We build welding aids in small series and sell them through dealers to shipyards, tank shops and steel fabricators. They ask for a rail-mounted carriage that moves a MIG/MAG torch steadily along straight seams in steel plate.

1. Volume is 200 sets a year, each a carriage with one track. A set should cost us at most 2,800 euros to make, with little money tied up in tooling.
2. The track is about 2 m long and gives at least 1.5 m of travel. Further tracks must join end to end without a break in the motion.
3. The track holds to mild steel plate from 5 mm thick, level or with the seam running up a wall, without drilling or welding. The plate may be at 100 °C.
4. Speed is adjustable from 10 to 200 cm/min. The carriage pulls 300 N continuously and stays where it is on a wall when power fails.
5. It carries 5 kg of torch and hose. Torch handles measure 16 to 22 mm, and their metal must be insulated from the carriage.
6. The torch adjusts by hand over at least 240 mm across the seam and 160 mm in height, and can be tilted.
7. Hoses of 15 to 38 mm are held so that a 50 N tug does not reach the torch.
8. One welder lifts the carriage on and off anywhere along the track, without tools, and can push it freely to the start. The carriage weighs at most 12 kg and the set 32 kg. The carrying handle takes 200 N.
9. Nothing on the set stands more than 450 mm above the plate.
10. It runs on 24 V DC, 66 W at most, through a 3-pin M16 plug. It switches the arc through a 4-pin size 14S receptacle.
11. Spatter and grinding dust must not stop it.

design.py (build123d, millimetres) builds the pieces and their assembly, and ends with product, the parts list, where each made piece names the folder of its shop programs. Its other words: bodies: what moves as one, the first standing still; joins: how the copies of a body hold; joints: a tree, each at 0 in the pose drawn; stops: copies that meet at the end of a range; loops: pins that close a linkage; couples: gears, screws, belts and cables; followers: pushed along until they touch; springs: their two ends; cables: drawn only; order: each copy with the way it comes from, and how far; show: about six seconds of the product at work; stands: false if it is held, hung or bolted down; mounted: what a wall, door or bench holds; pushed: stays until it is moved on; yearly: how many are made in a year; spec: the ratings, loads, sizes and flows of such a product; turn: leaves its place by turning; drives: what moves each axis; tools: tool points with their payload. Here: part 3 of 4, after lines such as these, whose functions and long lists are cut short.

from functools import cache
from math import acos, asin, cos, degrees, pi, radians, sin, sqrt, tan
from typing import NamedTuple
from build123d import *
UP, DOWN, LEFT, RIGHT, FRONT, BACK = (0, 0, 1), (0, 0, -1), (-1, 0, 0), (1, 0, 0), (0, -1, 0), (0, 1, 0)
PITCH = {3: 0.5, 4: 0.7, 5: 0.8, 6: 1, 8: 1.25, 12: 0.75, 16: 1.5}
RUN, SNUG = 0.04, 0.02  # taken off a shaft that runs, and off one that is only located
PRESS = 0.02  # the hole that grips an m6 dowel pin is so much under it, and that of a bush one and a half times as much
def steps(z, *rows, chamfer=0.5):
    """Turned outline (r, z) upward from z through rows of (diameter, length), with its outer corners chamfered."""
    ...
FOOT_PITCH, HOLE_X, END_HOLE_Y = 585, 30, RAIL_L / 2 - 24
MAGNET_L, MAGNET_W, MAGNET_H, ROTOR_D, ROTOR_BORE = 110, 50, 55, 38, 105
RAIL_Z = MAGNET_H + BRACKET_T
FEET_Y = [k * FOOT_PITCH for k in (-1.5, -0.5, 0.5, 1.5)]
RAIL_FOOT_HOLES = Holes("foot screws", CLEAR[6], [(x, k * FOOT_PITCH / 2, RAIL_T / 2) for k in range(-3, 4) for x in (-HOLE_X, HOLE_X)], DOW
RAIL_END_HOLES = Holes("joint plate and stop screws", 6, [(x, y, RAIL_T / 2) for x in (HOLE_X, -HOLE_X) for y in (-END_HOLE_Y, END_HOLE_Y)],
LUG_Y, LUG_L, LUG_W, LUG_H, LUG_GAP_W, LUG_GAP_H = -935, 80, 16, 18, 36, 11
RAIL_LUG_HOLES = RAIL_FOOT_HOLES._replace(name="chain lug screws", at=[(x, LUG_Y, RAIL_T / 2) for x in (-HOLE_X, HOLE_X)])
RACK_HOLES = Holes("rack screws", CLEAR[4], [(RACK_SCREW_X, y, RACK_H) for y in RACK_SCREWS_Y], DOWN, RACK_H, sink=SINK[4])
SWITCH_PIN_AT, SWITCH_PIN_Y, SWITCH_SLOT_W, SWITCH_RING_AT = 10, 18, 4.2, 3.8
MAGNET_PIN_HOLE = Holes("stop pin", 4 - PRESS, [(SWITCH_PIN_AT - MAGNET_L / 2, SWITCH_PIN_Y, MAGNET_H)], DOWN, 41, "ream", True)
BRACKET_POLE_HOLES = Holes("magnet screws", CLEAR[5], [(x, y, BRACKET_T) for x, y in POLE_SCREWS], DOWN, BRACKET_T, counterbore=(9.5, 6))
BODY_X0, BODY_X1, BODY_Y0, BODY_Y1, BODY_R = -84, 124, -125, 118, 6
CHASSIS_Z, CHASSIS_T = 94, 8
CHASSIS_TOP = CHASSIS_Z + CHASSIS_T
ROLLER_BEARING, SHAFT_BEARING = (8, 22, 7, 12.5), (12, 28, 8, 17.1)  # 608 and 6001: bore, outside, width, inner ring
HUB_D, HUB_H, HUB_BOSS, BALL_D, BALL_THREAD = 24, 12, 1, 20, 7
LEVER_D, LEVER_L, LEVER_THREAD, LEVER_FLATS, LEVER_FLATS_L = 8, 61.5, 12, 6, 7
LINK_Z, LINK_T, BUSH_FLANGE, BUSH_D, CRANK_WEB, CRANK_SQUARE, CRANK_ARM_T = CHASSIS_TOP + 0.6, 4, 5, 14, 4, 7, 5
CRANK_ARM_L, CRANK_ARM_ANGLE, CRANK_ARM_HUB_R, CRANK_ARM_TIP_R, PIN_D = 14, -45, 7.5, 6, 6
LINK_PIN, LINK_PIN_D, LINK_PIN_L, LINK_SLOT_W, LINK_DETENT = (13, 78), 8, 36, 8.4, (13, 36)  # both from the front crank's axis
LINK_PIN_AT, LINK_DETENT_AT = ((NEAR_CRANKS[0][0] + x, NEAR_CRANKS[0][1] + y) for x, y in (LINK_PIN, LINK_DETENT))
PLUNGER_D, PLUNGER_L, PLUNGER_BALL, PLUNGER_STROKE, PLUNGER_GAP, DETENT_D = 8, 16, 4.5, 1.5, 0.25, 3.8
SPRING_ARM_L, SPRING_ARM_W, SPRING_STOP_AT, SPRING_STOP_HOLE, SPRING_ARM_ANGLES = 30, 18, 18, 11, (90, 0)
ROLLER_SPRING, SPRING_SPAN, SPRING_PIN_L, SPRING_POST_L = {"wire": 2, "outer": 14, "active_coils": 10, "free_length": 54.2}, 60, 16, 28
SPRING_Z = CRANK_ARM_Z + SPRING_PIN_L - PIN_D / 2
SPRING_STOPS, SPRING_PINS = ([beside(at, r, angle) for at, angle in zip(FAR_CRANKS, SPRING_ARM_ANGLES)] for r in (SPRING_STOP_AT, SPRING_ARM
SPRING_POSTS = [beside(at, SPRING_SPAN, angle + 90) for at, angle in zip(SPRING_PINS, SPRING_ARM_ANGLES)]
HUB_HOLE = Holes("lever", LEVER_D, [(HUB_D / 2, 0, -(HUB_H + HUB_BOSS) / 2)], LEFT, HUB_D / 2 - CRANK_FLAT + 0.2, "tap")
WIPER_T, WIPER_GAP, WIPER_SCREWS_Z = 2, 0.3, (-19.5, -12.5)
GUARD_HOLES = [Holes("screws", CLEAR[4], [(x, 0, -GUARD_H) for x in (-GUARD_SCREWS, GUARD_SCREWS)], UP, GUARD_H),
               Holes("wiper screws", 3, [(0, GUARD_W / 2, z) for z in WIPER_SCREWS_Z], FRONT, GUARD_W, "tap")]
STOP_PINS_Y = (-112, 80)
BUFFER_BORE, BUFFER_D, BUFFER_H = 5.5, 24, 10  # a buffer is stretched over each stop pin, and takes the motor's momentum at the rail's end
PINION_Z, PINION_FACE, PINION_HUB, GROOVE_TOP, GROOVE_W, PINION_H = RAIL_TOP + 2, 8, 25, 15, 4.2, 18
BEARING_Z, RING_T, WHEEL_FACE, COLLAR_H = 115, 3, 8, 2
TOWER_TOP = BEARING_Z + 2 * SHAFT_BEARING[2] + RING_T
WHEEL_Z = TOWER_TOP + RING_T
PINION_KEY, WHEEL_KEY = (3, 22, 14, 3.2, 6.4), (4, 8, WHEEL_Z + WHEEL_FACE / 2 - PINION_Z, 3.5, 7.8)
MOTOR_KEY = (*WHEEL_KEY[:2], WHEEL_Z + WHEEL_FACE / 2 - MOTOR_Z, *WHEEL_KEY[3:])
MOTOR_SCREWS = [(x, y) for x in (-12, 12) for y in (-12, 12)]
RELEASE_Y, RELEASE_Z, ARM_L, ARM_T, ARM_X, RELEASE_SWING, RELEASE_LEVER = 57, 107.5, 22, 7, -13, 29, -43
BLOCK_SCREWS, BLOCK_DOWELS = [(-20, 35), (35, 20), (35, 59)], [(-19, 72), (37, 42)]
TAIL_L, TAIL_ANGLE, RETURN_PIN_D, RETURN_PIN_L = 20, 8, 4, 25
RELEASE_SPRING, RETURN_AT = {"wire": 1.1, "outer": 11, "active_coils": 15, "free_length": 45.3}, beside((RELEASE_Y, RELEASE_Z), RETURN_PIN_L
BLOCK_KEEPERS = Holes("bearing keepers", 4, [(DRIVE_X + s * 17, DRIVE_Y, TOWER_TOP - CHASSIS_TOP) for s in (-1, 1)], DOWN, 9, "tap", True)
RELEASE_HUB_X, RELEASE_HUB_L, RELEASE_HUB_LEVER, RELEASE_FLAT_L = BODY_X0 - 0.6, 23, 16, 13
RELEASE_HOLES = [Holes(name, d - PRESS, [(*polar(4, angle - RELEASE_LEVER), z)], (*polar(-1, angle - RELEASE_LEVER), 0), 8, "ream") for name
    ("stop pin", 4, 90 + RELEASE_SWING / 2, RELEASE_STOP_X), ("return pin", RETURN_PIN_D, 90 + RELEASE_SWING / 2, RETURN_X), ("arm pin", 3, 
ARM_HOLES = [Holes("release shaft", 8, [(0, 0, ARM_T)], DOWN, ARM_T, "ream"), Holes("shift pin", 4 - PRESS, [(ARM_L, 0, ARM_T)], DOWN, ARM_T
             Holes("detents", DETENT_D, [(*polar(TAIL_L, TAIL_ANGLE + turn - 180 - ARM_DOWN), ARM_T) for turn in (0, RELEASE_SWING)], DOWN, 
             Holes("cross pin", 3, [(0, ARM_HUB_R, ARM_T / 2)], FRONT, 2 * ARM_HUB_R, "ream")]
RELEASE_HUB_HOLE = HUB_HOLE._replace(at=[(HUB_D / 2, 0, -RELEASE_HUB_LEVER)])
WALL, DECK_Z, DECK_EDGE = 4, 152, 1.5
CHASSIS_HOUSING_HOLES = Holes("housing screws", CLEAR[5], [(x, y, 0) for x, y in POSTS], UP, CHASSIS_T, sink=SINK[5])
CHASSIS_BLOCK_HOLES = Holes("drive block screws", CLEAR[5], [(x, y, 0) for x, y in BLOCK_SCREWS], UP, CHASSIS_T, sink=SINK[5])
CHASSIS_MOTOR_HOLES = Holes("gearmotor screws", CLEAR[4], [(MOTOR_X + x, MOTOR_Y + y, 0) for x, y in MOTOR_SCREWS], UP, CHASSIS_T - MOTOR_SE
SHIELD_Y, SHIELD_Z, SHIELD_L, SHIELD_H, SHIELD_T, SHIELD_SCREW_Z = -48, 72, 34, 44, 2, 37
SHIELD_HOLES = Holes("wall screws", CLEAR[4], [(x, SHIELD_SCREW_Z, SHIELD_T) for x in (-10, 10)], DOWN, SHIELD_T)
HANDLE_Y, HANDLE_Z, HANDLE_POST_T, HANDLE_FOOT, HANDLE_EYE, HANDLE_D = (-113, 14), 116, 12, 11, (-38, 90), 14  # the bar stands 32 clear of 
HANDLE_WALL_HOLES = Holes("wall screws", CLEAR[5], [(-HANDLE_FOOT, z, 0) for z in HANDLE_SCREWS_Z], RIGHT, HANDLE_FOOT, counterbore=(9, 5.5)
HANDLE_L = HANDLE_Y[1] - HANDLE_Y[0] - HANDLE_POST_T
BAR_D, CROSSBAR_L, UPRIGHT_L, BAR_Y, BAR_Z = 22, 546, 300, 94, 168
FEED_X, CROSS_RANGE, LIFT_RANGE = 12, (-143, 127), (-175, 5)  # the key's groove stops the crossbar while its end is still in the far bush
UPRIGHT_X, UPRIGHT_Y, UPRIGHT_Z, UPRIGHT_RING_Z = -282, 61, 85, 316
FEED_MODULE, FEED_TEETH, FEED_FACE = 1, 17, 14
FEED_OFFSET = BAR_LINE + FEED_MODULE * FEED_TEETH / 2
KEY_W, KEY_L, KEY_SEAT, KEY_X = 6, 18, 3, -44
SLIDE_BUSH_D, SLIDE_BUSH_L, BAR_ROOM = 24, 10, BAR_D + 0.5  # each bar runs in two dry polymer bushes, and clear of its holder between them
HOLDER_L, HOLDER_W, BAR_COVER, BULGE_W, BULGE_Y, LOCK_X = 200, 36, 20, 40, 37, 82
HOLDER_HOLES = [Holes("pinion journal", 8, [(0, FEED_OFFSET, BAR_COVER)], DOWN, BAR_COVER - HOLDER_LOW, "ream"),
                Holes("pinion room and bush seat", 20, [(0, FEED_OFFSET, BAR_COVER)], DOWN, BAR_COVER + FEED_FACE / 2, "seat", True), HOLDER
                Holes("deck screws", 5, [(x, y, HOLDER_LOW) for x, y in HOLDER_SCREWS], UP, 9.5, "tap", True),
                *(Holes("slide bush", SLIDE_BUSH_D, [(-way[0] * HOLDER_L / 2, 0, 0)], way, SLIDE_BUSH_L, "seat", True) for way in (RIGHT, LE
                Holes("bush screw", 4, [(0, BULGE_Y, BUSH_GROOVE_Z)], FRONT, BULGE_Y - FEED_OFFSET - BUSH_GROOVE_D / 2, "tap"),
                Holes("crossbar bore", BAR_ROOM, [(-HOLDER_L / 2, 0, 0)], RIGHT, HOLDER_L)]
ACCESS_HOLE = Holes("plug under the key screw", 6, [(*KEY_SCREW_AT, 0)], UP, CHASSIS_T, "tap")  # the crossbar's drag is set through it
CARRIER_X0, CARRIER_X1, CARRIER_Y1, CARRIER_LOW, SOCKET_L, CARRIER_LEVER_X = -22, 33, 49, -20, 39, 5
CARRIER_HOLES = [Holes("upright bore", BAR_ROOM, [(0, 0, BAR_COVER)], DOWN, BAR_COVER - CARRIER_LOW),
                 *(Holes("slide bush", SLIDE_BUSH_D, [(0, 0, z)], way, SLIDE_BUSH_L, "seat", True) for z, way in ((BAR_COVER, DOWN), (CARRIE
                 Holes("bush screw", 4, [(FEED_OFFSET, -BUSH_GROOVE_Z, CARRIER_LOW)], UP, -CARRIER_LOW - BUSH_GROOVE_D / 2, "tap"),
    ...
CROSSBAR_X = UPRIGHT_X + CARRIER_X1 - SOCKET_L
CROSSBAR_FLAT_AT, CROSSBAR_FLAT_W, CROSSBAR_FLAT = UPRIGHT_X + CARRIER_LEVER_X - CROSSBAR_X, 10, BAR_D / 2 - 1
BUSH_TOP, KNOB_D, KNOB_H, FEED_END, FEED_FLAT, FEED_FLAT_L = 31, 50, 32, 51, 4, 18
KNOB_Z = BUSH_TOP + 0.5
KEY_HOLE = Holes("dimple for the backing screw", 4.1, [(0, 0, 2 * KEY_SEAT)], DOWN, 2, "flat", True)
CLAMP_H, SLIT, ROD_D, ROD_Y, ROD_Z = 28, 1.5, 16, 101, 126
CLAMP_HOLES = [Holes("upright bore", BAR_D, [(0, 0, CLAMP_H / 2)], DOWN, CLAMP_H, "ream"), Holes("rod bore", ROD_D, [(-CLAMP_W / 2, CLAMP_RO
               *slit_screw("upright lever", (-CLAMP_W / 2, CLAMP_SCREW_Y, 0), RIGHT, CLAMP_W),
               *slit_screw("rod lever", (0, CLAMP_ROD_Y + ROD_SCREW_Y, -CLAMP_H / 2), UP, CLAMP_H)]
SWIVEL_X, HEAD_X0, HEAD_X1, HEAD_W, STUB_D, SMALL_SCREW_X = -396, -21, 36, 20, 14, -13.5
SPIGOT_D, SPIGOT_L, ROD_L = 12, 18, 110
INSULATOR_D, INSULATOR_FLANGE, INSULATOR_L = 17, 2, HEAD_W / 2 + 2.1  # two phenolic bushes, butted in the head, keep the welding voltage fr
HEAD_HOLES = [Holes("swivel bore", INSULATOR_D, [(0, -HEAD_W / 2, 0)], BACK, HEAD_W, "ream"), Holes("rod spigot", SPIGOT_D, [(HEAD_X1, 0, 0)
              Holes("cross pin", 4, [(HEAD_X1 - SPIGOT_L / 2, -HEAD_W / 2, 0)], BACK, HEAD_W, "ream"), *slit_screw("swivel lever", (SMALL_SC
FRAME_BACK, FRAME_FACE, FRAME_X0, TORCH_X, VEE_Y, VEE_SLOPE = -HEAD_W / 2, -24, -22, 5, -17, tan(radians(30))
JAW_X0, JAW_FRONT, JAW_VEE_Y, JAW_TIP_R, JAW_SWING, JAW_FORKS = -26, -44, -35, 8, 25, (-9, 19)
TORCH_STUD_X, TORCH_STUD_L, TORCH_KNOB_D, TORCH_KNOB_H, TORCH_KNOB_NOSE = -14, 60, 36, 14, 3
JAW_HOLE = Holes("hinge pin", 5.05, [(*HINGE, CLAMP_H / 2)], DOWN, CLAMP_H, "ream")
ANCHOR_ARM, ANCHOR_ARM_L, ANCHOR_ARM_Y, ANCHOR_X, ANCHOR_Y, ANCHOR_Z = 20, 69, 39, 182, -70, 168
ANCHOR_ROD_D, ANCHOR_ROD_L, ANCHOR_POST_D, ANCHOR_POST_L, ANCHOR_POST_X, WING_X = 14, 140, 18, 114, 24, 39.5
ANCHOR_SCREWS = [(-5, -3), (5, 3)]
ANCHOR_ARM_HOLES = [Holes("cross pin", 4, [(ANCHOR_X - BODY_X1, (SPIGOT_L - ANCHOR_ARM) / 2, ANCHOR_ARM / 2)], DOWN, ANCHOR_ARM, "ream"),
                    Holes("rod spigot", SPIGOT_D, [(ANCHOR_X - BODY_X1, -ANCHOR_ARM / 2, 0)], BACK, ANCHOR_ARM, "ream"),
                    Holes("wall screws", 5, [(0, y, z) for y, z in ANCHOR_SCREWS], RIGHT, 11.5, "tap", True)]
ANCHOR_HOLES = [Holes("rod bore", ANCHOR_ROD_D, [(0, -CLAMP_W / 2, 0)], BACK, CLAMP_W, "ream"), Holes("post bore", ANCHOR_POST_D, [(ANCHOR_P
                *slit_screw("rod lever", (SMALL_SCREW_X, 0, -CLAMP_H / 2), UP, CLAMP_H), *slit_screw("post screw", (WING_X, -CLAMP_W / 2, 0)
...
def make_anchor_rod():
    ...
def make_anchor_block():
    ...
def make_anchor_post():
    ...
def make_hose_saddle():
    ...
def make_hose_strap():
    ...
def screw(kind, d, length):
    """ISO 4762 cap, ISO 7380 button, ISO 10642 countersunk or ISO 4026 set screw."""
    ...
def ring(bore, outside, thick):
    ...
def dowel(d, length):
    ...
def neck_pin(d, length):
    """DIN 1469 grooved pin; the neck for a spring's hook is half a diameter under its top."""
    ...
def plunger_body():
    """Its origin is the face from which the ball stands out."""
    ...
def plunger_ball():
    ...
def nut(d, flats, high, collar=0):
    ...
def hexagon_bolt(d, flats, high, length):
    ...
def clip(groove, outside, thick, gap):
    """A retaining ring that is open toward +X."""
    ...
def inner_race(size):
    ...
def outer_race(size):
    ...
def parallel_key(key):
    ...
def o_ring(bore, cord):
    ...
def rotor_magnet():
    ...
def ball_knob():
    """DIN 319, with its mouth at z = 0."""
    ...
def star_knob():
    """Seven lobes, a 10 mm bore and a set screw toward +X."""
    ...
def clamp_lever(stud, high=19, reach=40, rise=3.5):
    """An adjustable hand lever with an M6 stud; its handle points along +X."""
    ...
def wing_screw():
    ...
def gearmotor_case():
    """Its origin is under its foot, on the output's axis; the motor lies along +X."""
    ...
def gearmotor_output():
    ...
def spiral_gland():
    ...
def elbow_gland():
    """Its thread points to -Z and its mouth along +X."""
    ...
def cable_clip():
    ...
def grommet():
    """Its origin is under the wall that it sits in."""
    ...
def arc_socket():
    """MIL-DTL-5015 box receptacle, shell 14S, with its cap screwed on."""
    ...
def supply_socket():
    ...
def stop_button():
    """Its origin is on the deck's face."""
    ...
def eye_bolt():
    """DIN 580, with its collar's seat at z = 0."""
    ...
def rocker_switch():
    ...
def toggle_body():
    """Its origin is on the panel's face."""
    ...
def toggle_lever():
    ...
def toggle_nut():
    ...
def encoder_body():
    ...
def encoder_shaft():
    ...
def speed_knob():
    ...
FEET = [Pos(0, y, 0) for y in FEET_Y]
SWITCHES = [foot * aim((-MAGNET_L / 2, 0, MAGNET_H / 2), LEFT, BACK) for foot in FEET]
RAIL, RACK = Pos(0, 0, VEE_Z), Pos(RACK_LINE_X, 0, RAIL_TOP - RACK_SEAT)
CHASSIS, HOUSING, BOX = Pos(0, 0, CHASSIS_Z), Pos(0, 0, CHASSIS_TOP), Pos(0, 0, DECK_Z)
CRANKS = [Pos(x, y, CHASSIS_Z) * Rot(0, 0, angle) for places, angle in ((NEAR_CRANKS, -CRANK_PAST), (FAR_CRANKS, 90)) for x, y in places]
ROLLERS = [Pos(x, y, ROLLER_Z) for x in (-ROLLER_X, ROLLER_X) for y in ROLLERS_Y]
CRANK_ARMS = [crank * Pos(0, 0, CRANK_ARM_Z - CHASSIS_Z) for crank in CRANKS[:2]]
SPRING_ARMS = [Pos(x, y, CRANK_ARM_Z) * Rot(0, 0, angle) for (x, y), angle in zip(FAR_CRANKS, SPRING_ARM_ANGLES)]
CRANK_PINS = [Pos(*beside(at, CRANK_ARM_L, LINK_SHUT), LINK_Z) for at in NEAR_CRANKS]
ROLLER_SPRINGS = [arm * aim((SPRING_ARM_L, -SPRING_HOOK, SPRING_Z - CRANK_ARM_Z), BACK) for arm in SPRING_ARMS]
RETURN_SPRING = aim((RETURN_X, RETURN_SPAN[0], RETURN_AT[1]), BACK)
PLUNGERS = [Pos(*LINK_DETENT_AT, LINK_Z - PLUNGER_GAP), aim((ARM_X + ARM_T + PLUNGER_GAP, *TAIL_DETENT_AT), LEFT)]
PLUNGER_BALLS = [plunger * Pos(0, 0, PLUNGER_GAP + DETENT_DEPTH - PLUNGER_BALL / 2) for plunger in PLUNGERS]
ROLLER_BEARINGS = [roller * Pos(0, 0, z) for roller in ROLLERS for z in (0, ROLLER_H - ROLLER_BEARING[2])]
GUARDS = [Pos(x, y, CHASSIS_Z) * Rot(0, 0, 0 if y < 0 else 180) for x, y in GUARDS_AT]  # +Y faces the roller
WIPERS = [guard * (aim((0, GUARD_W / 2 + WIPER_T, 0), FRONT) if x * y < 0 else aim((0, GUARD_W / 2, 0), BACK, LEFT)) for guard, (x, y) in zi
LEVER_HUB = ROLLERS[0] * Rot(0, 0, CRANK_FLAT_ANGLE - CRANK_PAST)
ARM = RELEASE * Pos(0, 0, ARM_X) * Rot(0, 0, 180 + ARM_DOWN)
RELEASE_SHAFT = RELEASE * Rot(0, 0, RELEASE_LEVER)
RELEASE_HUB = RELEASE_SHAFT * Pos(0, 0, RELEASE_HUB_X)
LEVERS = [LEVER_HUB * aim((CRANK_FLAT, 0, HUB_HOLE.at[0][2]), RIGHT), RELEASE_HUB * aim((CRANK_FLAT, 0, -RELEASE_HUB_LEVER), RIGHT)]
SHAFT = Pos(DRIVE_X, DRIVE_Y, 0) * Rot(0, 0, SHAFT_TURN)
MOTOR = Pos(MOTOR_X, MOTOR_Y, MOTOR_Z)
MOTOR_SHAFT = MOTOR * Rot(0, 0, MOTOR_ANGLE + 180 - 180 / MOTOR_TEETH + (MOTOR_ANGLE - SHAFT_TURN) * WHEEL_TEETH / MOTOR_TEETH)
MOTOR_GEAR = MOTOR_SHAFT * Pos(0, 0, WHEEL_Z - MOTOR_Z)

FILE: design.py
SHIELD = aim((BODY_X0, SHIELD_Y, SHIELD_Z), LEFT, FRONT)
HANDLE_POSTS = [aim((BODY_X0, y, HANDLE_Z), FRONT) for y in HANDLE_Y]
HANDLE = aim((BODY_X0 + HANDLE_EYE[0], HANDLE_Y[0] + HANDLE_POST_T / 2, HANDLE_Z + HANDLE_EYE[1]), BACK)
HOLDER, CARRIER, CLAMP = Pos(FEED_X, BAR_Y, BAR_Z), Pos(UPRIGHT_X, UPRIGHT_Y, BAR_Z), Pos(UPRIGHT_X, UPRIGHT_Y, ROD_Z)
FEEDS = [HOLDER * aim((0, FEED_OFFSET, 0), UP, FRONT), CARRIER * aim((FEED_OFFSET, 0, 0), FRONT, LEFT) * Rot(0, 0, 8 * 360 / FEED_TEETH)]
KEYS = [HOLDER * aim((KEY_X, 0, KEY_SEAT - BAR_D / 2), DOWN), CARRIER * aim((0, BAR_D / 2 - KEY_SEAT, 0), BACK, DOWN)]
HOLDER_ROWS = [(base, row) for base, table in ((HOLDER, HOLDER_HOLES), (CARRIER, CARRIER_HOLES)) for row in table]
SLIDE_BUSHES = [base * aim(row.at[0], row.way) for base, row in HOLDER_ROWS if row.name == "slide bush"]
BUSH_SCREWS = [seats(row, base, row.depth - 8)[0] for base, row in HOLDER_ROWS if row.name == "bush screw"]
SWIVEL = Pos(SWIVEL_X, ROD_Y, ROD_Z)
ROD = SWIVEL * aim((HEAD_X1, 0, 0), RIGHT)
FRAME = SWIVEL * Pos(0, -INSULATOR_L - FRAME_BACK, 0)
TORCH_KNOB = FRAME * aim((TORCH_STUD_X, JAW_FRONT, 0), FRONT)
ANCHOR = Pos(ANCHOR_X, ANCHOR_Y, ANCHOR_Z)
POST = ANCHOR * Pos(ANCHOR_POST_X, 0, ANCHOR_POST_L - CLAMP_H / 2)
STUDS = [POST * Pos(x, 0, 0) for x in (-STUD_X, STUD_X)]
TOGGLES = [Pos(x, y, PANEL_TOP) for x, y in TOGGLES_AT]
ENCODER = Pos(*SPEED_AT, DISPLAY_Z + BOARD_T)
CLIP = Pos(*CLIP_AT, DECK_Z - WALL) * Rot(0, 0, -90)

if __name__ == "__main__":
    magnet_block, magnet_switch, foot_bracket, rotor = make_magnet_block(), make_magnet_switch(), make_foot_bracket(), rotor_magnet()
    roller, roller_spacer, roller_sleeve, crank_bush, crank_axle = make_roller(), make_roller_spacer(), make_roller_sleeve(), make_crank_bush(), make_crank_axle()
    crank_arm, spring_arm, roller_spring, wiper, insulating_bush = make_crank_arm(), make_spring_arm(), make_roller_spring(), make_wiper(), make_insulating_bush()
    roller_guard, lever_rod, inner_ring, handle_post = make_roller_guard(), make_lever_rod(), make_inner_ring(), make_handle_post()
    feed_pinion, feed_bush, guide_key, feed_knob, ball = make_feed_pinion(), make_feed_bush(), make_guide_key(), star_knob(), ball_knob()
    slide_bush = turned(steps(0, (SLIDE_BUSH_D + 2 * PRESS, SLIDE_BUSH_L), chamfer=0.4), steps(0, (BAR_D + RUN, SLIDE_BUSH_L), chamfer=0))
    spring_pin, spring_post, plunger, detent_ball = neck_pin(PIN_D, SPRING_PIN_L), neck_pin(PIN_D, SPRING_POST_L), plunger_body(), plunger_ball()
    knurled_nut = turned(steps(0, (10, 6.5), (20, 5)), steps(0, (5, 11.5), chamfer=0))
    seal, wheel_clip, stud = o_ring(34, 2), clip(11.5, 16, 1, 2), hexagon_bolt(5, 8, STUD_HEAD, STUD_L)
    toggle, toggle_bat, toggle_cap = toggle_body(), toggle_lever(), toggle_nut()
    crank_ends = [p * aim((0, 0, -HUB_H), DOWN) for p in ROLLERS] + [p * Pos(0, 0, CRANK_ARM_T) for p in CRANK_ARMS + SPRING_ARMS]
    shaft_bearings = [SHAFT * Pos(0, 0, z) for z in (BEARING_Z, TOWER_TOP - SHAFT_BEARING[2])]
    controller_screws, display_screws = board_screws(CONTROLLER_SIZE, CONTROLLER_AT), board_screws(DISPLAY_BOARD_SIZE, DISPLAY_BOARD_AT)
    assembly = Compound(children=[
        RAIL * make_rail(),  # Rail-1
        RACK * make_rack(),  # Rack-1
        *[p * screw("sunk", 4, 20) for p in seats(RACK_HOLES, RACK)],  # Rack screw
        *[p * screw("cap", 6, 10) for p in seats(RAIL_END_HOLES, RAIL)[:2]],  # Stop screw
        *[p * magnet_block for p in FEET],  # Magnet block
        *[p * rotor for p in SWITCHES],  # Rotor magnet
        *[p * magnet_switch for p in SWITCHES],  # Magnet switch
        *[p * Pos(0, 0, -SWITCH_RING_AT) * seal for p in SWITCHES],  # Switch seal
        *[p * aim(MAGNET_PIN_HOLE.at[0], DOWN) * dowel(4, 40) for p in FEET],  # Switch pin
        *[p * Pos(0, 0, MAGNET_H) * foot_bracket for p in FEET],  # Foot bracket
        *[p * screw("cap", 5, 16) for foot in FEET for p in seats(BRACKET_POLE_HOLES, foot * Pos(0, 0, MAGNET_H))],  # Magnet screw
        *[p * screw("cap", 6, 16) for p in seats(RAIL_FOOT_HOLES, RAIL) if round(p.position.Y, 1) in FEET_Y],  # Foot screw
        Pos(0, LUG_Y, RAIL_Z) * make_chain_lug(),  # Chain lug-1
        *[p * screw("cap", 6, 16) for p in seats(RAIL_LUG_HOLES, RAIL)],  # Lug screw
        CHASSIS * make_chassis(),  # Chassis-1
        *[Pos(HOLE_X, y, CHASSIS_TOP - 18) * dowel(6, 18) for y in STOP_PINS_Y],  # Stop pin
        *[Pos(HOLE_X, y, CHASSIS_Z - BUFFER_H) * ring(BUFFER_BORE, BUFFER_D, BUFFER_H) for y in STOP_PINS_Y],  # Stop buffer
        Pos(*LINK_PIN_AT, RETURN_AT[1] + LINK_PIN_D / 2 - LINK_PIN_L) * neck_pin(LINK_PIN_D, LINK_PIN_L),  # Link pin-1
        *[Pos(x, y, CHASSIS_Z) * dowel(PIN_D, 18) for x, y in SPRING_STOPS],  # Arm stop
        *[Pos(x, y, SPRING_Z + PIN_D / 2 - SPRING_POST_L) * spring_post for x, y in SPRING_POSTS],  # Spring post
        *[p * plunger for p in PLUNGERS],  # Plunger
        *[p * detent_ball for p in PLUNGER_BALLS],  # Plunger ball
        *[Pos(x, y, CHASSIS_TOP - 6) * dowel(4, 12) for x, y in BLOCK_DOWELS],  # Block dowel
        seats(ACCESS_HOLE, CHASSIS)[0] * screw("button", 6, 8),  # Access plug-1
        *[p * roller_guard for p in GUARDS],  # Roller guard
        *[p * screw("cap", 4, 30) for guard in GUARDS for p in seats(GUARD_HOLES[0], guard)],  # Guard screw
        *[p * wiper for p in WIPERS],  # Wiper
        *[p * screw("button", 3, 8) for guard in GUARDS for p in seats(GUARD_HOLES[1], guard, -WIPER_T)],  # Wiper screw
        *[p * roller for p in ROLLERS],  # Roller
        *[p * inner_race(ROLLER_BEARING) for p in ROLLER_BEARINGS],  # Roller bearing inner
        *[p * outer_race(ROLLER_BEARING) for p in ROLLER_BEARINGS],  # Roller bearing outer
        *[p * Pos(0, 0, ROLLER_BEARING[2]) * roller_spacer for p in ROLLERS],  # Roller spacer
        *[p * crank_bush for p in CRANKS],  # Crank bush
        *[p * crank_axle for p in CRANKS],  # Crank axle
        *[p * crank_arm for p in CRANK_ARMS],  # Crank arm
        *[p * Pos(0, 0, 0.1) * dowel(PIN_D, 10) for p in CRANK_PINS],  # Crank pin
        CRANK_PINS[0] * make_roller_link(),  # Roller link-1
        *[p * spring_arm for p in SPRING_ARMS],  # Spring arm
        *[p * Pos(SPRING_ARM_L, 0, 0) * spring_pin for p in SPRING_ARMS],  # Spring pin
        *[p * roller_spring for p in ROLLER_SPRINGS],  # Roller spring
        LEVER_HUB * make_lever_hub(),  # Lever hub-1
        *[p * roller_sleeve for p in ROLLERS[1:]],  # Roller sleeve
        *[p * ring(4.3, 12, 1.6) for p in crank_ends],  # Crank washer
        *[p * Pos(0, 0, 1.6) * screw("button", 4, 8) for p in crank_ends],  # Crank screw
        *[p * lever_rod for p in LEVERS],  # Lever rod
        *[p * Pos(0, 0, LEVER_L) * ball for p in LEVERS],  # Ball knob
        HOUSING * make_drive_block(),  # Drive block-1
        *[p * screw("sunk", 5, 16) for p in seats(CHASSIS_BLOCK_HOLES, CHASSIS)],  # Block screw
        *[p * inner_race(SHAFT_BEARING) for p in shaft_bearings],  # Shaft bearing inner
        *[p * outer_race(SHAFT_BEARING) for p in shaft_bearings],  # Shaft bearing outer
        *[SHAFT * Pos(0, 0, z) * inner_ring for z in (BEARING_Z + SHAFT_BEARING[2], TOWER_TOP)],  # Inner ring
        SHAFT * Pos(0, 0, BEARING_Z + SHAFT_BEARING[2]) * make_outer_ring(),  # Outer ring-1
        *[p * screw("button", 4, 8) for p in seats(BLOCK_KEEPERS, HOUSING)],  # Bearing keeper
        SHAFT * Pos(0, 0, PINION_Z) * make_drive_shaft(),  # Drive shaft-1
        SHAFT * Pos(0, 0, PINION_Z) * parallel_key(PINION_KEY),  # Pinion key-1
        SHAFT * Pos(0, 0, PINION_Z) * parallel_key(WHEEL_KEY),  # Wheel key-1
        SHAFT * Pos(0, 0, PINION_Z) * make_pinion(),  # Pinion-1
        SHAFT * Pos(0, 0, WHEEL_Z) * make_drive_wheel(),  # Drive wheel-1
        *[p * Pos(0, 0, WHEEL_FACE) * Rot(0, 0, 180) * wheel_clip for p in (SHAFT * Pos(0, 0, WHEEL_Z), MOTOR_GEAR)],  # Wheel clip
        MOTOR * gearmotor_case(),  # Gearmotor-1
        MOTOR_SHAFT * gearmotor_output(),  # Gearmotor output-1
        *[p * screw("sunk", 4, 10) for p in seats(CHASSIS_MOTOR_HOLES, CHASSIS)],  # Motor screw
        MOTOR_SHAFT * parallel_key(MOTOR_KEY),  # Motor key-1
        MOTOR_GEAR * make_motor_gear(),  # Motor gear-1
        RELEASE_SHAFT * make_release_shaft(),  # Release shaft-1
        ARM * make_shift_arm(),  # Shift arm-1
        ARM * Pos(ARM_L, 0, 0) * dowel(4, 16),  # Shift pin-1
        ARM * aim(ARM_HOLES[-1].at[0], FRONT) * dowel(3, 14),  # Arm pin-1
        seats(RELEASE_HOLES[0], RELEASE_SHAFT, 7.5)[0] * dowel(4, 16),  # Release pin-1
        seats(RELEASE_HOLES[1], RELEASE_SHAFT, 7.5)[0] * neck_pin(RETURN_PIN_D, RETURN_PIN_L),  # Return pin-1
        RETURN_SPRING * make_release_spring(),  # Release spring-1
        RELEASE_HUB * make_release_hub(),  # Release hub-1
        HOUSING * make_housing(),  # Housing-1
        *[p * screw("sunk", 5, 16) for p in seats(CHASSIS_HOUSING_HOLES, CHASSIS)],  # Housing screw
        SHIELD * make_spatter_shield(),  # Spatter shield-1
        *[p * screw("button", 4, 8) for p in seats(SHIELD_HOLES, SHIELD)],  # Shield screw
        *[p * handle_post for p in HANDLE_POSTS],  # Handle post
        *[p * screw("cap", 5, 16) for post in HANDLE_POSTS for p in seats(HANDLE_WALL_HOLES, post)],  # Post screw
        HANDLE * make_handle_bar(),  # Handle bar-1
        *[HANDLE * aim((0, 0, z), way) * screw("button", 5, 20) for z, way in ((-HANDLE_POST_T, DOWN), (HANDLE_L + HANDLE_POST_T, UP))],  # Handle screw
        aim((BODY_X1, ELBOW_Y, ELBOW_Z), RIGHT, FRONT) * elbow_gland(),  # Elbow gland-1
        CLIP * cable_clip(),  # Cable clip-1
        CLIP * Pos(0, 0, WALL) * screw("button", 4, 12),  # Clip screw-1
        CLIP * aim((0, 0, -2), DOWN, BACK) * nut(4, 7, 3.2, 1.8),  # Clip nut-1
        BOX * make_control_box(),  # Control box-1
        *[p * screw("cap", 5, 12) for p in seats(DECK_BOX_HOLES, HOUSING)],  # Box screw
        *[Pos(x, y, DECK_Z) * ring(3, 4.2, CONTROLLER_POSTS) for x, y in controller_screws],  # Controller standoff
        Pos(*CONTROLLER_AT, CONTROLLER_Z) * make_controller_board(),  # Controller board-1
        *[Pos(x, y, CONTROLLER_Z + BOARD_T) * screw("button", 3, 6) for x, y in controller_screws],  # Controller screw
        BOX * aim((ARC_X, BOX_Y0, SOCKET_Z), FRONT) * arc_socket(),  # Arc socket-1
        *[p * screw("button", 3, 6) for p in seats(BOX_ARC_SCREWS, BOX, -2)],  # Socket screw
        BOX * aim((GLAND_X, BOX_Y0, SOCKET_Z), FRONT) * spiral_gland(),  # Spiral gland-1
        aim((BODY_X1, SUPPLY_Y, SUPPLY_Z), RIGHT) * supply_socket(),  # Supply socket-1
        aim((EYE_X, BODY_Y0, EYE_Z), FRONT) * eye_bolt(),  # Eye bolt-1
        Pos(*STOP_BUTTON_AT, DECK_Z) * stop_button(),  # Stop button-1
        Pos(*STOP_BUTTON_AT, DECK_Z - WALL - 4) * ring(STOP_BUTTON_D, 28, 4),  # Stop nut-1
        Pos(*GROMMET_AT, DECK_Z - WALL) * grommet(),  # Grommet-1
        BOX * aim((BODY_X0 + ROCKER_SUNK, ROCKER_Y, ROCKER_Z), LEFT) * rocker_switch(),  # Power switch-1
        BOX * Pos(0, 0, BOX_H - REBATE_H) * make_gasket(),  # Gasket-1
        Pos(0, 0, PANEL_Z) * make_panel(),  # Panel-1
        *[p * screw("button", 3, 8) for p in seats(PANEL_SCREW_HOLES, Pos(0, 0, PANEL_Z))],  # Panel screw
        Pos(*DISPLAY_AT, PANEL_Z - WINDOW_T) * make_window(),  # Window-1
        *[aim((x, y, PANEL_TOP), DOWN) * ring(3, 4.2, DISPLAY_POSTS) for x, y in display_screws],  # Display standoff
        Pos(*DISPLAY_BOARD_AT, DISPLAY_Z) * make_display_board(),  # Display board-1
        *[aim((x, y, DISPLAY_Z), DOWN) * screw("button", 3, 6) for x, y in display_screws],  # Display screw
        ENCODER * encoder_body(),  # Speed encoder-1
        ENCODER * encoder_shaft(),  # Encoder shaft-1
        ENCODER * Pos(0, 0, (ENCODER_H + DISPLAY_POSTS - PANEL_T - ENCODER_SEAL[2]) / 2) * make_encoder_seal(),  # Encoder seal-1
        ENCODER * Pos(0, 0, 14) * speed_knob(),  # Speed knob-1
        *[p * toggle for p in TOGGLES],  # Toggle
        *[p * toggle_bat for p in TOGGLES],  # Toggle lever
        *[p * toggle_cap for p in TOGGLES],  # Toggle nut
        HOLDER * make_crossbar_holder(),  # Crossbar holder-1
        *[p * screw("cap", 5, 12) for p in seats(DECK_HOLDER_HOLES, HOUSING)],  # Holder screw

        aim((CROSSBAR_X, BAR_Y, BAR_Z), RIGHT) * make_crossbar(),  # Crossbar-1
        *[p * feed_pinion for p in FEEDS],  # Feed pinion
        *[p * feed_bush for p in FEEDS],  # Feed bush
        *[p * screw("set", 4, 8) for p in BUSH_SCREWS],  # Bush screw
        *[p * slide_bush for p in SLIDE_BUSHES],  # Slide bush
        *[p * Pos(0, 0, KNOB_Z) * feed_knob for p in FEEDS],  # Feed knob
        *[p * aim((FEED_FLAT + 5, 0, KNOB_Z + 7), RIGHT) * screw("set", 4, 5) for p in FEEDS],  # Knob screw
        *[p * guide_key for p in KEYS],  # Guide key
        *[p * Pos(0, 0, 2 * KEY_SEAT - KEY_HOLE.depth + 8) * screw("set", 4, 8) for p in KEYS],  # Key screw
        *[HOLDER * aim((x, 0, (BAR_D - RUN) / 2 + 12), UP, BACK) * clamp_lever(12) for x in (-LOCK_X, LOCK_X)],  # Lock lever
        CARRIER * make_upright_holder(),  # Upright holder-1
        CARRIER * aim((CARRIER_LEVER_X, BAR_Y - UPRIGHT_Y, CROSSBAR_FLAT + 12), UP) * clamp_lever(12),  # Lock lever-3
        CARRIER * aim((0, -(BAR_D - RUN) / 2 - 12, 0), FRONT, UP) * clamp_lever(12, 15, 32),  # Upright lever-1
        Pos(UPRIGHT_X, UPRIGHT_Y, UPRIGHT_Z) * make_upright(),  # Upright-1
        CLAMP * make_clamp_block(),  # Clamp block-1
        CLAMP * aim(CLAMP_HOLES[2].at[0], LEFT, DOWN) * Rot(0, 0, -15) * clamp_lever(25, 22, 48, 12),  # Long lever-1
        CLAMP * aim(CLAMP_HOLES[4].at[0], DOWN) * clamp_lever(25),  # Clamp lever-1
        ROD * make_torch_rod(),  # Torch rod-1
        ROD * Pos(0, 0, ROD_L) * ring(6.4, 18, 1.6),  # End washer-1
        ROD * Pos(0, 0, ROD_L + 1.6) * screw("button", 6, 10),  # End screw-1
        SWIVEL * make_swivel_head(),  # Swivel head-1
        SWIVEL * aim(HEAD_HOLES[2].at[0], BACK) * dowel(4, 20),  # Rod pin-1
        SWIVEL * aim(HEAD_HOLES[3].at[0], UP) * clamp_lever(25),  # Clamp lever-2
        *[SWIVEL * aim((0, 0, 0), way) * insulating_bush for way in (BACK, FRONT)],  # Insulating bush
        FRAME * make_torch_frame(),  # Torch frame-1
        SWIVEL * aim((0, INSULATOR_L, 0), BACK) * ring(6.4, 18, 1.6),  # End washer-2
        SWIVEL * aim((0, INSULATOR_L + 1.6, 0), BACK) * screw("button", 6, 10),  # End screw-2
        FRAME * make_torch_jaw(),  # Torch jaw-1
        FRAME * aim(JAW_HOLE.at[0], DOWN) * dowel(5, 28),  # Jaw pin-1
        FRAME * aim((TORCH_STUD_X, FRAME_BACK - 1, 0), BACK) * turned(steps(-TORCH_STUD_L, (6, TORCH_STUD_L))),  # Torch stud-1
        TORCH_KNOB * make_torch_knob(),  # Torch knob-1
        Pos(BODY_X1, ANCHOR_ARM_Y, ANCHOR_Z) * make_anchor_arm(),  # Anchor arm-1
        *[aim((BODY_X1 - BOX_RIGHT_WALL, ANCHOR_ARM_Y + y, ANCHOR_Z + z), LEFT) * screw("cap", 5, 16) for y, z in ANCHOR_SCREWS],  # Anchor screw
        aim((ANCHOR_X, ANCHOR_ARM_Y - ANCHOR_ARM / 2, ANCHOR_Z), FRONT, UP) * make_anchor_rod(),  # Anchor rod-1
        Pos(BODY_X1, ANCHOR_ARM_Y, ANCHOR_Z) * aim(ANCHOR_ARM_HOLES[0].at[0], DOWN) * dowel(4, 20),  # Anchor pin-1
        ANCHOR * make_anchor_block(),  # Anchor block-1
        ANCHOR * aim(ANCHOR_HOLES[2].at[0], DOWN, BACK) * Rot(0, 0, -15) * clamp_lever(25),  # Clamp lever-3
        ANCHOR * aim(ANCHOR_HOLES[4].at[0], FRONT, UP) * wing_screw(),  # Wing screw-1
        POST * make_anchor_post(),  # Anchor post-1
        POST * make_hose_saddle(),  # Hose saddle-1
        POST * Pos(0, 0, SADDLE_T) * screw("sunk", 6, 16),  # Saddle screw-1
        *[p * aim((0, 0, 0), DOWN) * stud for p in STUDS],  # Strap stud
        POST * Pos(0, 0, SADDLE_T + STRAP_T / 2) * make_hose_strap(),  # Hose strap-1
        *[p * Pos(0, 0, SADDLE_T + STRAP_T) * knurled_nut for p in STUDS],  # Knurled nut
    ])


# ================================================================ product
ALU, SHEET_ALU, BRASS = "aluminium 6061-T6", "aluminium 5052-H32", "brass C360"
FREE, ALLOY, PLATE = "free-cutting steel 11SMnPb30", "alloy steel 42CrMo4", "structural steel S355"
BLACK, RED, BLACKENED = "#1d1e22 anodised aluminium", "#b3122e anodised aluminium", "blackened steel"
MADE = [
    (ALU, "aluminium", "Rail"), ("steel C45", "#565c66 steel", "Rack"), ("mild steel S235", BLACKENED, "Magnet block, Roller guard, Drive block"),
    (PLATE, BLACKENED, "Crank arm, Spring arm"), ("steel C45", BLACKENED, "Roller link"), ("case-hardening steel 16MnCr5", BLACKENED, "Roller"),
    (FREE, BLACKENED, "Roller spacer, Roller sleeve, Lever hub, Inner ring, Outer ring, Release hub, Anchor rod"),
    (ALLOY, BLACKENED, "Crank axle, Lever rod, Release shaft, Shift arm, Drive shaft, Pinion, Drive wheel, Motor gear, Feed pinion"),  # bought quenched and tempered
    (BRASS, "brass", "Guide key"), (BRASS, "nickel", "Feed bush, Magnet switch"), ("brass C260", "brass", "Wiper"), ("phosphor bronze", "bronze", "Crank bush"),
    ("spring steel", "steel", "Roller spring, Release spring"), ("phenolic laminate", "#3a2418 plastic", "Insulating bush"),
    (ALU, BLACK, "Foot bracket, Chain lug, Chassis, Housing, Handle post, Handle bar, Control box, Crossbar holder, Anchor arm"),
    (ALU, RED, "Crossbar, Upright, Upright holder, Clamp block, Torch rod, Swivel head, Torch frame, Torch jaw, Torch knob, Anchor block, Anchor post"),
    (PLATE, "#c4182c paint", "Hose saddle, Hose strap"), ("steel DC01", "#1d1e22 paint", "Spatter shield"),
    (SHEET_ALU, "#2b2a35 anodised aluminium", "Panel"), ("foam", "black rubber", "Gasket, Encoder seal"),
    ("acrylic", "#d8404a plastic", "Window"), ("FR4", "green plastic", "Controller board, Display board")]
# Screws, plungers and lever rods in the rollers, the drive and the track, the key screws, the end screws and all studs are set with medium thread locker.
STANDARD = {
    "ISO10642 M4x20": "Rack screw", "ISO10642 M4x10": "Motor screw", "ISO10642 M5x16": "Block screw, Housing screw", "ISO10642 M6x16": "Saddle screw",
    "ISO4762 M6x10": "Stop screw", "ISO4762 M6x16": "Foot screw, Lug screw", "ISO4762 M5x16": "Magnet screw, Anchor screw, Post screw", "ISO4762 M5x12": "Box screw, Holder screw",
    "ISO4762 M4x30": "Guard screw", "ISO7380 M3x6": "Controller screw, Display screw, Socket screw", "ISO7380 M3x8": "Panel screw, Wiper screw",
    "ISO7380 M4x8": "Crank screw, Bearing keeper", "ISO7380 M4x12": "Clip screw", "ISO7380 M5x20": "Handle screw", "ISO7380 M6x8": "Access plug", "ISO7380 M6x10": "End screw",
    "ISO4026 M4x5": "Knob screw", "ISO4026 M4x8": "Key screw, Bush screw", "ISO10511 M4": "Clip nut", "DIN466 M5": "Knurled nut", "ROD M6x60": "Torch stud"}
BRIGHT = {
    "ISO2338 4x40": "Switch pin", "ISO2338 6x18": "Stop pin, Arm stop", "ISO2338 4x12": "Block dowel", "ISO2338 4x20": "Rod pin, Anchor pin",
    "ISO4017 M5x45": "Strap stud", "ISO7380 M4x8": "Shield screw", "ORING 34x2": "Switch seal",
    "STANDOFF M3x10": "Controller standoff", "STANDOFF M3x12": "Display standoff", "SWITCH rocker": "Power switch",
    "BEARING 608": "Roller bearing inner, Roller bearing outer", "BEARING 6001": "Shaft bearing inner, Shaft bearing outer"}
GEARMOTOR = "DC motor 24 V 35 W, frame 52 x 95, with self-locking worm gearbox 70:1 and two-channel encoder, 43 rpm, 2.9 N m, keyed 12 mm shaft"
PLUNGER = "ball spring plunger M8 x 16 with hexagon socket, heavy spring, 36 to 60 N over 1.5 mm"
TOGGLE, SPEED_ENCODER = "toggle switch ON-OFF-ON 24 V 6 A, M12 bush", "rotary encoder EC11, 24 detents"


def thread(male, d, start, end, pitch=None):
    return {"male": male, "d": d, "pitch": pitch or PITCH[d], "from": list(start), "to": list(end)}


def unit(name, finish, material, grams, *threads):
    return {"bought": name, "finish": finish, "material": material, "grams": grams, **({"threads": list(threads)} if threads else {})}


def stud_thread(d, length):
    return thread(True, d, (0, 0, 0), (0, 0, -length))


pieces = {name: {"folder": name.lower().replace(" ", "_"), "material": material, "finish": finish} for material, finish, names in MADE for name in names.split(", ")}
pieces |= {name: {"bought": size, "finish": BLACKENED} for size, names in STANDARD.items() for name in names.split(", ")}
pieces |= {name: {"bought": size} for size, names in BRIGHT.items() for name in names.split(", ")}
pieces |= {
    "Rotor magnet": unit("magnet rotor 38 x 88, NdFeB between pole shoes, 2.8 mWb across, to 150 C, with a drive slot", "nickel", "steel", 745),
    **{name: unit(f"hardened dowel pin ISO 8734 {size}", "steel", "bearing steel 100Cr6", grams)
       for name, size, grams in (("Shift pin", "4 x 16", 1.6), ("Release pin", "4 x 16", 1.6), ("Arm pin", "3 x 14", 0.8), ("Jaw pin", "5 x 28", 4.3), ("Crank pin", "6 x 10", 2.2))},
    **{name: unit(f"grooved pin with neck DIN 1469 {size}", "steel", "steel", grams)
       for name, size, grams in (("Link pin", "8 x 36", 13.7), ("Spring pin", "6 x 16", 3.3), ("Spring post", "6 x 28", 6), ("Return pin", "4 x 25", 2.3))},
    "Plunger": unit(PLUNGER, BLACKENED, "steel", 4, stud_thread(PLUNGER_D, PLUNGER_L)), "Plunger ball": unit(PLUNGER, "steel", "bearing steel 100Cr6", 0.4),
    "Slide bush": unit("dry-running polymer sleeve bush 22 x 24 x 10", "#2a2a2c plastic", "PA6", 1),
    "Stop buffer": unit("polyurethane buffer 24 x 10, bore 5.5, 90 Shore A", "black rubber", "TPU", 5),
    "Grommet": unit("rubber grommet for a 12 mm hole in a 4 mm wall", "black rubber", "rubber", 1),
    "Crank washer": unit("thick washer DIN 7349 M4", BLACKENED, "steel", 1.2), "End washer": unit("washer ISO 7093 M6", BLACKENED, "steel", 3),
    "Pinion key": unit("parallel key DIN 6885 A 3 x 3 x 22", "steel", "steel", 1.5),
    **{name: unit("parallel key DIN 6885 A 4 x 4 x 8", "steel", "steel", 1) for name in ("Wheel key", "Motor key")},
    "Wheel clip": {**unit("circlip DIN 471 12", BLACKENED, "spring steel", 0.5), "flexible": True},
    "Ball knob": unit("ball knob DIN 319 20 M5", "black plastic", "bakelite", 6, thread(False, 5, (0, 0, 0), (0, 0, 11))),
    "Feed knob": unit("seven-lobe knob 50, brass hub, bore 10", "black plastic", "PA6-GF30", 50, thread(False, 4, (5, 0, 7), (9.5, 0, 7))),
    "Lock lever": unit("adjustable hand lever M6 x 12 with brass tip", "black paint", "zinc", 36, stud_thread(6, 12)),
    "Upright lever": unit("small adjustable hand lever M6 x 12 with brass tip", "black paint", "zinc", 24, stud_thread(6, 12)),
    "Clamp lever": unit("adjustable hand lever M6 x 25", "black paint", "zinc", 39, stud_thread(6, 25)),
    "Long lever": unit("long adjustable hand lever M6 x 25", "black paint", "zinc", 46, stud_thread(6, 25)),
    "Wing screw": unit("wing screw DIN 316 M6 x 25", BLACKENED, "steel", 17, stud_thread(6, 25)),
    "Gearmotor": unit(GEARMOTOR, "steel", "steel", 1220, *(thread(False, 4, (x, y, 0), (x, y, 8)) for x, y in MOTOR_SCREWS)),
    "Gearmotor output": unit(GEARMOTOR, "steel", "steel", 35),
    "Spiral gland": unit("cable gland M16 x 1.5 with spiral bend guard", "black plastic", "PA6", 14, stud_thread(16, 8)),
    "Elbow gland": unit("elbow cable gland M16 x 1.5", "black plastic", "PA6", 12, stud_thread(16, 8)),
    "Cable clip": unit("P-clip for 6 mm cable", "black plastic", "PA6", 1),
    "Arc socket": unit("keyed 4-pin receptacle MIL-DTL-5015 14S with cap, 48 V 5 A", "#4a4c34 paint", "aluminium", 38),
    "Supply socket": unit("keyed 3-pin panel socket M16, 24 V 7 A", "nickel", "brass", 18, stud_thread(16, 9)),
    "Eye bolt": unit("lifting eye bolt DIN 580 M8", "steel", "steel", 60, stud_thread(8, EYE_L)),
    "Stop button": unit("latching emergency stop button 22, short and sealed, break contact 24 V 5 A", "#d8202a plastic", "PA6", 25,
                        thread(True, STOP_BUTTON_D, (0, 0, -STOP_BUTTON_L), (0, 0, 0), 1.5)),
    "Stop nut": unit("nut M22 x 1.5 for the stop button", "black plastic", "PA6", 2, thread(False, STOP_BUTTON_D, (0, 0, 0), (0, 0, 4), 1.5)),
    "Toggle": unit(TOGGLE, "black plastic", "bakelite", 20, thread(True, 12, (0, 0, -PANEL_T), (0, 0, 7))), "Toggle lever": unit(TOGGLE, "black rubber", "brass", 3),
    "Toggle nut": unit("sealing nut M12 x 0.75 for a toggle", "black rubber", "brass", 4, thread(False, 12, (0, 0, 0), (0, 0, 7.5))),
    "Speed encoder": unit(SPEED_ENCODER, "steel", "zinc", 4), "Encoder shaft": unit(SPEED_ENCODER, "aluminium", "aluminium", 2),
    "Speed knob": unit("push-on knob 21 for a 6 mm D shaft", "#d8202a plastic", "ABS", 5)}
pieces["Lever rod"]["threads"] = [thread(True, LEVER_D, (0, 0, 0), (0, 0, LEVER_THREAD)), thread(True, 5, (0, 0, LEVER_L + 1.6), (0, 0, LEVER_L + 1.6 + BALL_THREAD))]
pieces["Lever hub"]["threads"] = [thread(False, LEVER_D, HUB_HOLE.at[0], (4, 0, HUB_HOLE.at[0][2]))]
pieces["Release hub"]["threads"] = [thread(False, LEVER_D, RELEASE_HUB_HOLE.at[0], (4, 0, -RELEASE_HUB_LEVER))]


def copies(text):
    """"Pin 1-3, Post" gives Pin-1, Pin-2, Pin-3 and Post-1."""
    names = []
    for item in text.split(", "):
        name, _, span = item.rpartition(" ") if item[-1].isdigit() else (item, "", "1")
        names += [f"{name}-{n}" for n in range(int(span.split("-")[0]), int(span.split("-")[-1]) + 1)]
    return names


def put(text, way=None, travel=40, **more):
    return {"put": [text] if text[0] == "@" else copies(text), **({"from": [round(v, 4) for v in way], "travel": travel} if way else {}), **more}


def built(name, way, travel, *sequence, **more):
    """A group that is built aside, and its way in."""
    return [{"group": name, "steps": list(sequence)}, put("@" + name, way, travel, **more)]


def along(place, way=UP):
    return list((place * Pos(*way)).position - place.position)


def members(sequence):
    return [name for step in sequence for name in (members(step["steps"]) if "steps" in step else step["put"]) if name[0] != "@"]


def roller_steps(n):
    low, high = (f"Roller bearing inner {k}, Roller bearing outer {k}" for k in (2 * n - 1, 2 * n))
    return [put(f"Roller {n}"), put(low, DOWN, 20), put(f"Roller spacer {n}", UP, 20), put(high, UP, 20)]


def feed_steps(n):
    """The pinion is turned into the bar's teeth by hand, and its bush slid in over it."""
    way = along(FEEDS[n - 1])
    return [put(f"Feed pinion {n}", way, 50), put(f"Feed bush {n}", way, 60), put(f"Bush screw {n}", along(BUSH_SCREWS[n - 1]), 15),
            put(f"Feed knob {n}", way), put(f"Knob screw {n}", along(FEEDS[n - 1], RIGHT), 25)]


def guard_steps(n):
    way = along(GUARDS[n - 1], BACK)
    return built(f"guard {n}", DOWN, 40, put(f"Roller guard {n}"), put(f"Wiper {n}", way, 10), put(f"Wiper screw {2 * n - 1}-{2 * n}", way, 15))


track_steps = [
    put("Magnet block 1-4"),
    *(step for n in (1, 2, 3, 4) for step in built(f"rotor {n}", LEFT, 120, put(f"Magnet switch {n}"), put(f"Switch seal {n}", LEFT, 20), put(f"Rotor magnet {n}", RIGHT))),
    put("Switch pin 1-4", UP, 50), put("Foot bracket 1-4", UP), put("Magnet screw 1-8", UP), put("Rail", UP), put("Foot screw 1-8", UP), put("Chain lug", DOWN), put("Lug screw 1-2", UP), put("Rack", UP), put("Rack screw 1-14", UP)]
drive_steps = [
    put("Drive block"), put("Shaft bearing inner 1, Shaft bearing outer 1", UP), put("Outer ring", UP), put("Inner ring 1", UP),
    put("Shaft bearing inner 2, Shaft bearing outer 2", UP), put("Bearing keeper 1-2", UP),
    *built("shaft", DOWN, 60, put("Drive shaft"), put("Pinion key", along(SHAFT, RIGHT), 10)),
    put("Inner ring 2", UP), put("Wheel key", along(SHAFT, RIGHT), 10), put("Drive wheel", UP), put("Wheel clip 1", UP, 10),
    *built("shifter", DOWN, 45, put("Shift arm"), put("Shift pin", RIGHT, 20), put("Pinion", RIGHT, 20)),
    put("Release shaft", LEFT, 90), put("Arm pin", along(ARM, BACK), 25), put("Release pin, Return pin", along(seats(RELEASE_HOLES[0], RELEASE_SHAFT)[0]), 25),
    put("Plunger 2, Plunger ball 2", RIGHT, 25)]
panel_steps = [
    put("Panel"), put("Display standoff 1-4", UP, 20), put("Window", DOWN, 20), put("Toggle 1-2, Toggle lever 1-2", DOWN), put("Toggle nut 1-2", UP),
    *built("display", DOWN, 40, put("Display board"), put("Speed encoder, Encoder shaft", UP), put("Encoder seal", UP)), put("Display screw 1-4", DOWN), put("Speed knob", UP)]
box_steps = [
    put("Control box"), put("Controller standoff 1-4", DOWN, 20),
    *built("anchor arm", RIGHT, 30, put("Anchor arm"), put("Anchor rod", FRONT), put("Anchor pin", UP)), put("Anchor screw 1-2", LEFT, 25),
    put("Arc socket", FRONT), put("Socket screw 1-4", FRONT), put("Spiral gland", FRONT), put("Power switch", LEFT),
    put("Controller board", UP, 50), put("Controller screw 1-4", UP, 50)]
holder_steps = [put("Crossbar holder"), put("Slide bush 1", LEFT, 20), put("Slide bush 2", RIGHT, 20), put("Crossbar", LEFT, 420), put("Guide key 1", DOWN, 20), *feed_steps(1), put("Lock lever 1-2", UP)]
housing_steps = [
    put("Housing"), put("Clip screw", UP), put("Cable clip", DOWN, 60), put("Clip nut", DOWN, 60), put("Grommet", UP, 20), put("Supply socket, Elbow gland", RIGHT),
    put("Eye bolt", FRONT), put("Stop button", UP), put("Stop nut", DOWN, 60),
    *built("handle", LEFT, 30, put("Handle bar"), put("Handle post 1", FRONT), put("Handle post 2", BACK), put("Handle screw 1", FRONT), put("Handle screw 2", BACK)),
    put("Post screw 1-4", LEFT, 25), *built("control box", UP, 60, *box_steps), put("Box screw 1-4", DOWN, 60),
    *built("crossbar holder", UP, 60, *holder_steps), put("Holder screw 1-4", DOWN, 60), put("Key screw 1", DOWN, 60),
    put("Gasket", UP), *built("panel", UP, 40, *panel_steps), put("Panel screw 1-6", UP)]
carriage_steps = [
    put("Chassis"), put("Crank bush 1-4, Stop pin 1-2", DOWN), put("Stop buffer 1-2", DOWN, 20), put("Link pin, Arm stop 1-2, Spring post 1-2, Block dowel 1-2", UP),
    put("Crank axle 1-4", DOWN), put("Roller link", UP),
    *(step for n in (1, 2) for arm, pin in (("Crank arm", "Crank pin"), ("Spring arm", "Spring pin"))
      for step in built(f"{arm.lower()} {n}", UP, 30, put(f"{arm} {n}"), put(f"{pin} {n}", UP, 20))),
    put("Crank washer 5-8", UP), put("Crank screw 5-8", UP), put("Plunger 1, Plunger ball 1", DOWN, 25),
    *(step for n in (1, 2, 3, 4) for step in built(f"roller {n}", DOWN, 40, *roller_steps(n))),
    put("Lever hub, Roller sleeve 1-3", DOWN), put("Crank washer 1-4", DOWN), put("Crank screw 1-4", DOWN),
    *(step for n in (1, 2, 3, 4) for step in guard_steps(n)), put("Guard screw 1-8", DOWN),
    *built("gearmotor", UP, 60, put("Gearmotor, Gearmotor output"), put("Motor key", along(MOTOR_SHAFT, RIGHT), 10), put("Motor gear", UP), put("Wheel clip 2", UP, 10)),
    put("Motor screw 1-4", DOWN), *built("drive", UP, 70, *drive_steps), put("Block screw 1-3", DOWN), put("Roller spring 1-2, Release spring", UP),
    *built("housing", UP, 70, *housing_steps), put("Housing screw 1-4", DOWN), put("Access plug", DOWN),
    put("Spatter shield", LEFT, 20), put("Shield screw 1-2", LEFT, 20), put("Release hub", LEFT),
    *(put(f"{name} {n}", along(LEVERS[n - 1]), 20) for n in (1, 2) for name in ("Lever rod", "Ball knob"))]
torch_steps = [
    *built("upright holder", LEFT, 50, put("Upright holder"), put("Slide bush 4", DOWN, 20),
           *built("upright", UP, 120, put("Upright"), put("Guide key 2", BACK, 10)), put("Slide bush 3", UP, 220)),
    put("Lock lever 3", UP), put("Key screw 2", BACK, 50), put("Upright lever", FRONT), *feed_steps(2),
    put("Clamp block", DOWN, 60), put("Long lever", LEFT), put("Clamp lever 1", DOWN),
    *built("torch rod", LEFT, 60, put("Swivel head"), put("Torch rod", RIGHT), put("Rod pin", FRONT)), put("End washer 1", RIGHT, 20), put("End screw 1", RIGHT, 20),
    put("Insulating bush 1", FRONT, 20), put("Insulating bush 2", BACK, 20),
    *built("torch frame", FRONT, 40, put("Torch frame"), put("Torch jaw", FRONT), put("Jaw pin", UP), put("Torch stud", FRONT, 60), put("Torch knob", FRONT)),
    put("End washer 2", BACK), put("End screw 2", BACK), put("Clamp lever 2", UP)]
anchor_steps = [
    put("Anchor block", FRONT, 70), put("Clamp lever 3", DOWN),
    *built("hose clamp", UP, 40, put("Anchor post"), put("Hose saddle", UP), put("Saddle screw", UP), put("Strap stud 1-2", DOWN, 50),
           put("Hose strap", UP, 50), put("Knurled nut 1-2", UP, 50)), put("Wing screw", FRONT)]

CRANK_BODIES = {"front crank": "Crank arm 1, Crank pin 1, Lever hub, Lever rod 1, Ball knob 1", "rear crank": "Crank arm 2, Crank pin 2, Roller sleeve 1",
                "front sprung crank": "Spring arm 1, Spring pin 1, Roller sleeve 2", "rear sprung crank": "Spring arm 2, Spring pin 2, Roller sleeve 3"}
# The levers and the wing screw of the slit clamps and lock lever 3 turn when they are set; each is listed with what it clamps
moving = {name: copies(text) for name, text in {
    **{f"magnet {n}": f"Magnet switch {n}, Rotor magnet {n}, Switch seal {n}" for n in (1, 2, 3, 4)},
    **{f"roller {n}": f"Roller {n}, Roller bearing outer {2 * n - 1}-{2 * n}" for n in (1, 2, 3, 4)},
    **{name: f"Crank axle {n}, Roller bearing inner {2 * n - 1}-{2 * n}, Roller spacer {n}, Crank washer {n}, Crank screw {n}, Crank washer {n + 4}, Crank screw {n + 4}, {more}"
       for n, (name, more) in enumerate(CRANK_BODIES.items(), 1)},
    "link": "Roller link", "motor": "Gearmotor output, Motor key, Motor gear, Wheel clip 2", "pinion": "Pinion",
    "drive shaft": "Drive shaft, Shaft bearing inner 1-2, Inner ring 1-2, Pinion key, Wheel key, Drive wheel, Wheel clip 1",
    "release": "Release shaft, Shift arm, Shift pin, Arm pin, Release pin, Return pin, Release hub, Lever rod 2, Ball knob 2",
    "roller detent": "Plunger ball 1", "release detent": "Plunger ball 2",
    "direction toggle": "Toggle lever 2", "arc toggle": "Toggle lever 1", "speed knob": "Encoder shaft, Speed knob",
    "cross feed": "Feed pinion 1, Feed knob 1, Knob screw 1", "lift feed": "Feed pinion 2, Feed knob 2, Knob screw 2",
    "near lock": "Lock lever 1", "far lock": "Lock lever 2", "upright lock": "Upright lever",
    "crossbar": "Crossbar, Upright holder, Lock lever 3, Feed bush 2, Bush screw 2, Slide bush 3-4, Guide key 2, Key screw 2", "upright": "Upright",
    "clamp block": "Clamp block, Long lever, Clamp lever 1", "torch rod": "Torch rod, End washer 1, End screw 1, Swivel head, Rod pin, Clamp lever 2",
    "torch frame": "Torch frame, Insulating bush 1-2, End washer 2, End screw 2, Jaw pin, Torch stud", "jaw": "Torch jaw", "torch knob": "Torch knob",
    "anchor block": "Anchor block, Clamp lever 3, Wing screw",
    "hose clamp": "Anchor post, Hose saddle, Saddle screw, Strap stud 1-2", "strap": "Hose strap", "strap nut 1": "Knurled nut 1", "strap nut 2": "Knurled nut 2"}.items()}
carriage = [name for name in members(carriage_steps) if not any(name in body for body in moving.values())]


def joint(name, kind, on, moves, place, axis, span=None, **more):
    return {"name": name, "type": kind, "on": on, "moves": moves, "at": list(place.position), "axis": list(axis), **({"range": span} if span else {}), **more}


def stops(name, span, pair):
    return [{"joint": name, "at": end, "between": copies(pair)} for end in span]


def hooked(copy, place, length, start, end):
    return {"copy": copy, "from": [start, list(place.position)], "to": [end, list((place * Pos(0, 0, length)).position)]}


STOP_REACH = END_HOLE_Y - 5 - BUFFER_D / 2
TRAVEL = [-STOP_REACH - STOP_PINS_Y[0], STOP_REACH - STOP_PINS_Y[1]]
FEED_TURN = 360 / (pi * FEED_MODULE * FEED_TEETH)
SPRUNG, DETENTS = list(CRANK_BODIES)[2:], ("roller detent", "release detent")
LOCKS_OPEN, LOCK_OUT = {"near lock": 60, "far lock": 60}, 360 * (BAR_COVER - BAR_D / 2 + 1) / PITCH[6]


def wires(d, finish, *way):
    return {"d": d, "finish": finish, "through": [["carriage", list(at), list(heading)] for at, heading in way]}


def plug(name, dx=0, dy=0):
    return CONTROLLER_AT[0] + PLUGS[name][0] + dx, CONTROLLER_AT[1] + PLUGS[name][1] + dy, CONTROLLER_Z + BOARD_T


def loop(name, aside=0):
    """Spare length, so that the panel can be lifted far enough to pull its plugs."""
    return [((x + aside, y + aside, DECK_Z + z), heading) for x, y, z, heading in {
        "arc toggle": [(-64, 10, 10, BACK), (-64, 50, 15, UP), (-56, 22, 22, (1, -1, 0))], "direction": [(40, -8, 9, RIGHT), (74, -6, 18, UP), (34, 9, 29, LEFT)],
        "display": [(45, 48, 30, RIGHT), (72, 38, 33, FRONT), (45, 28, 29, LEFT), (16, 32, 20, LEFT)]}[name]]


def stop_lead(side):
    """From a tag of the stop button, above the motor's encoder, toward the grommet."""
    x, y, z = STOP_BUTTON_AT[0], STOP_BUTTON_AT[1] + 3.5 * side, DECK_Z - STOP_BUTTON_L - 4
    lane, high = GROMMET_AT[0] - 1.5 * side, DECK_Z - WALL - 2.8
    return [((x, y, z), DOWN), ((x + 18, y, z - 7), RIGHT), ((lane, -62, high), BACK), ((lane, -8, high), BACK)]


WALL_Z, TOGGLE_TAGS_Z = DECK_Z + SOCKET_Z, PANEL_Z - 22
CLIP_RING = (CLIP_AT[0], CLIP_AT[1] - CLIP_OFFSET, DECK_Z - WALL - 4.2)
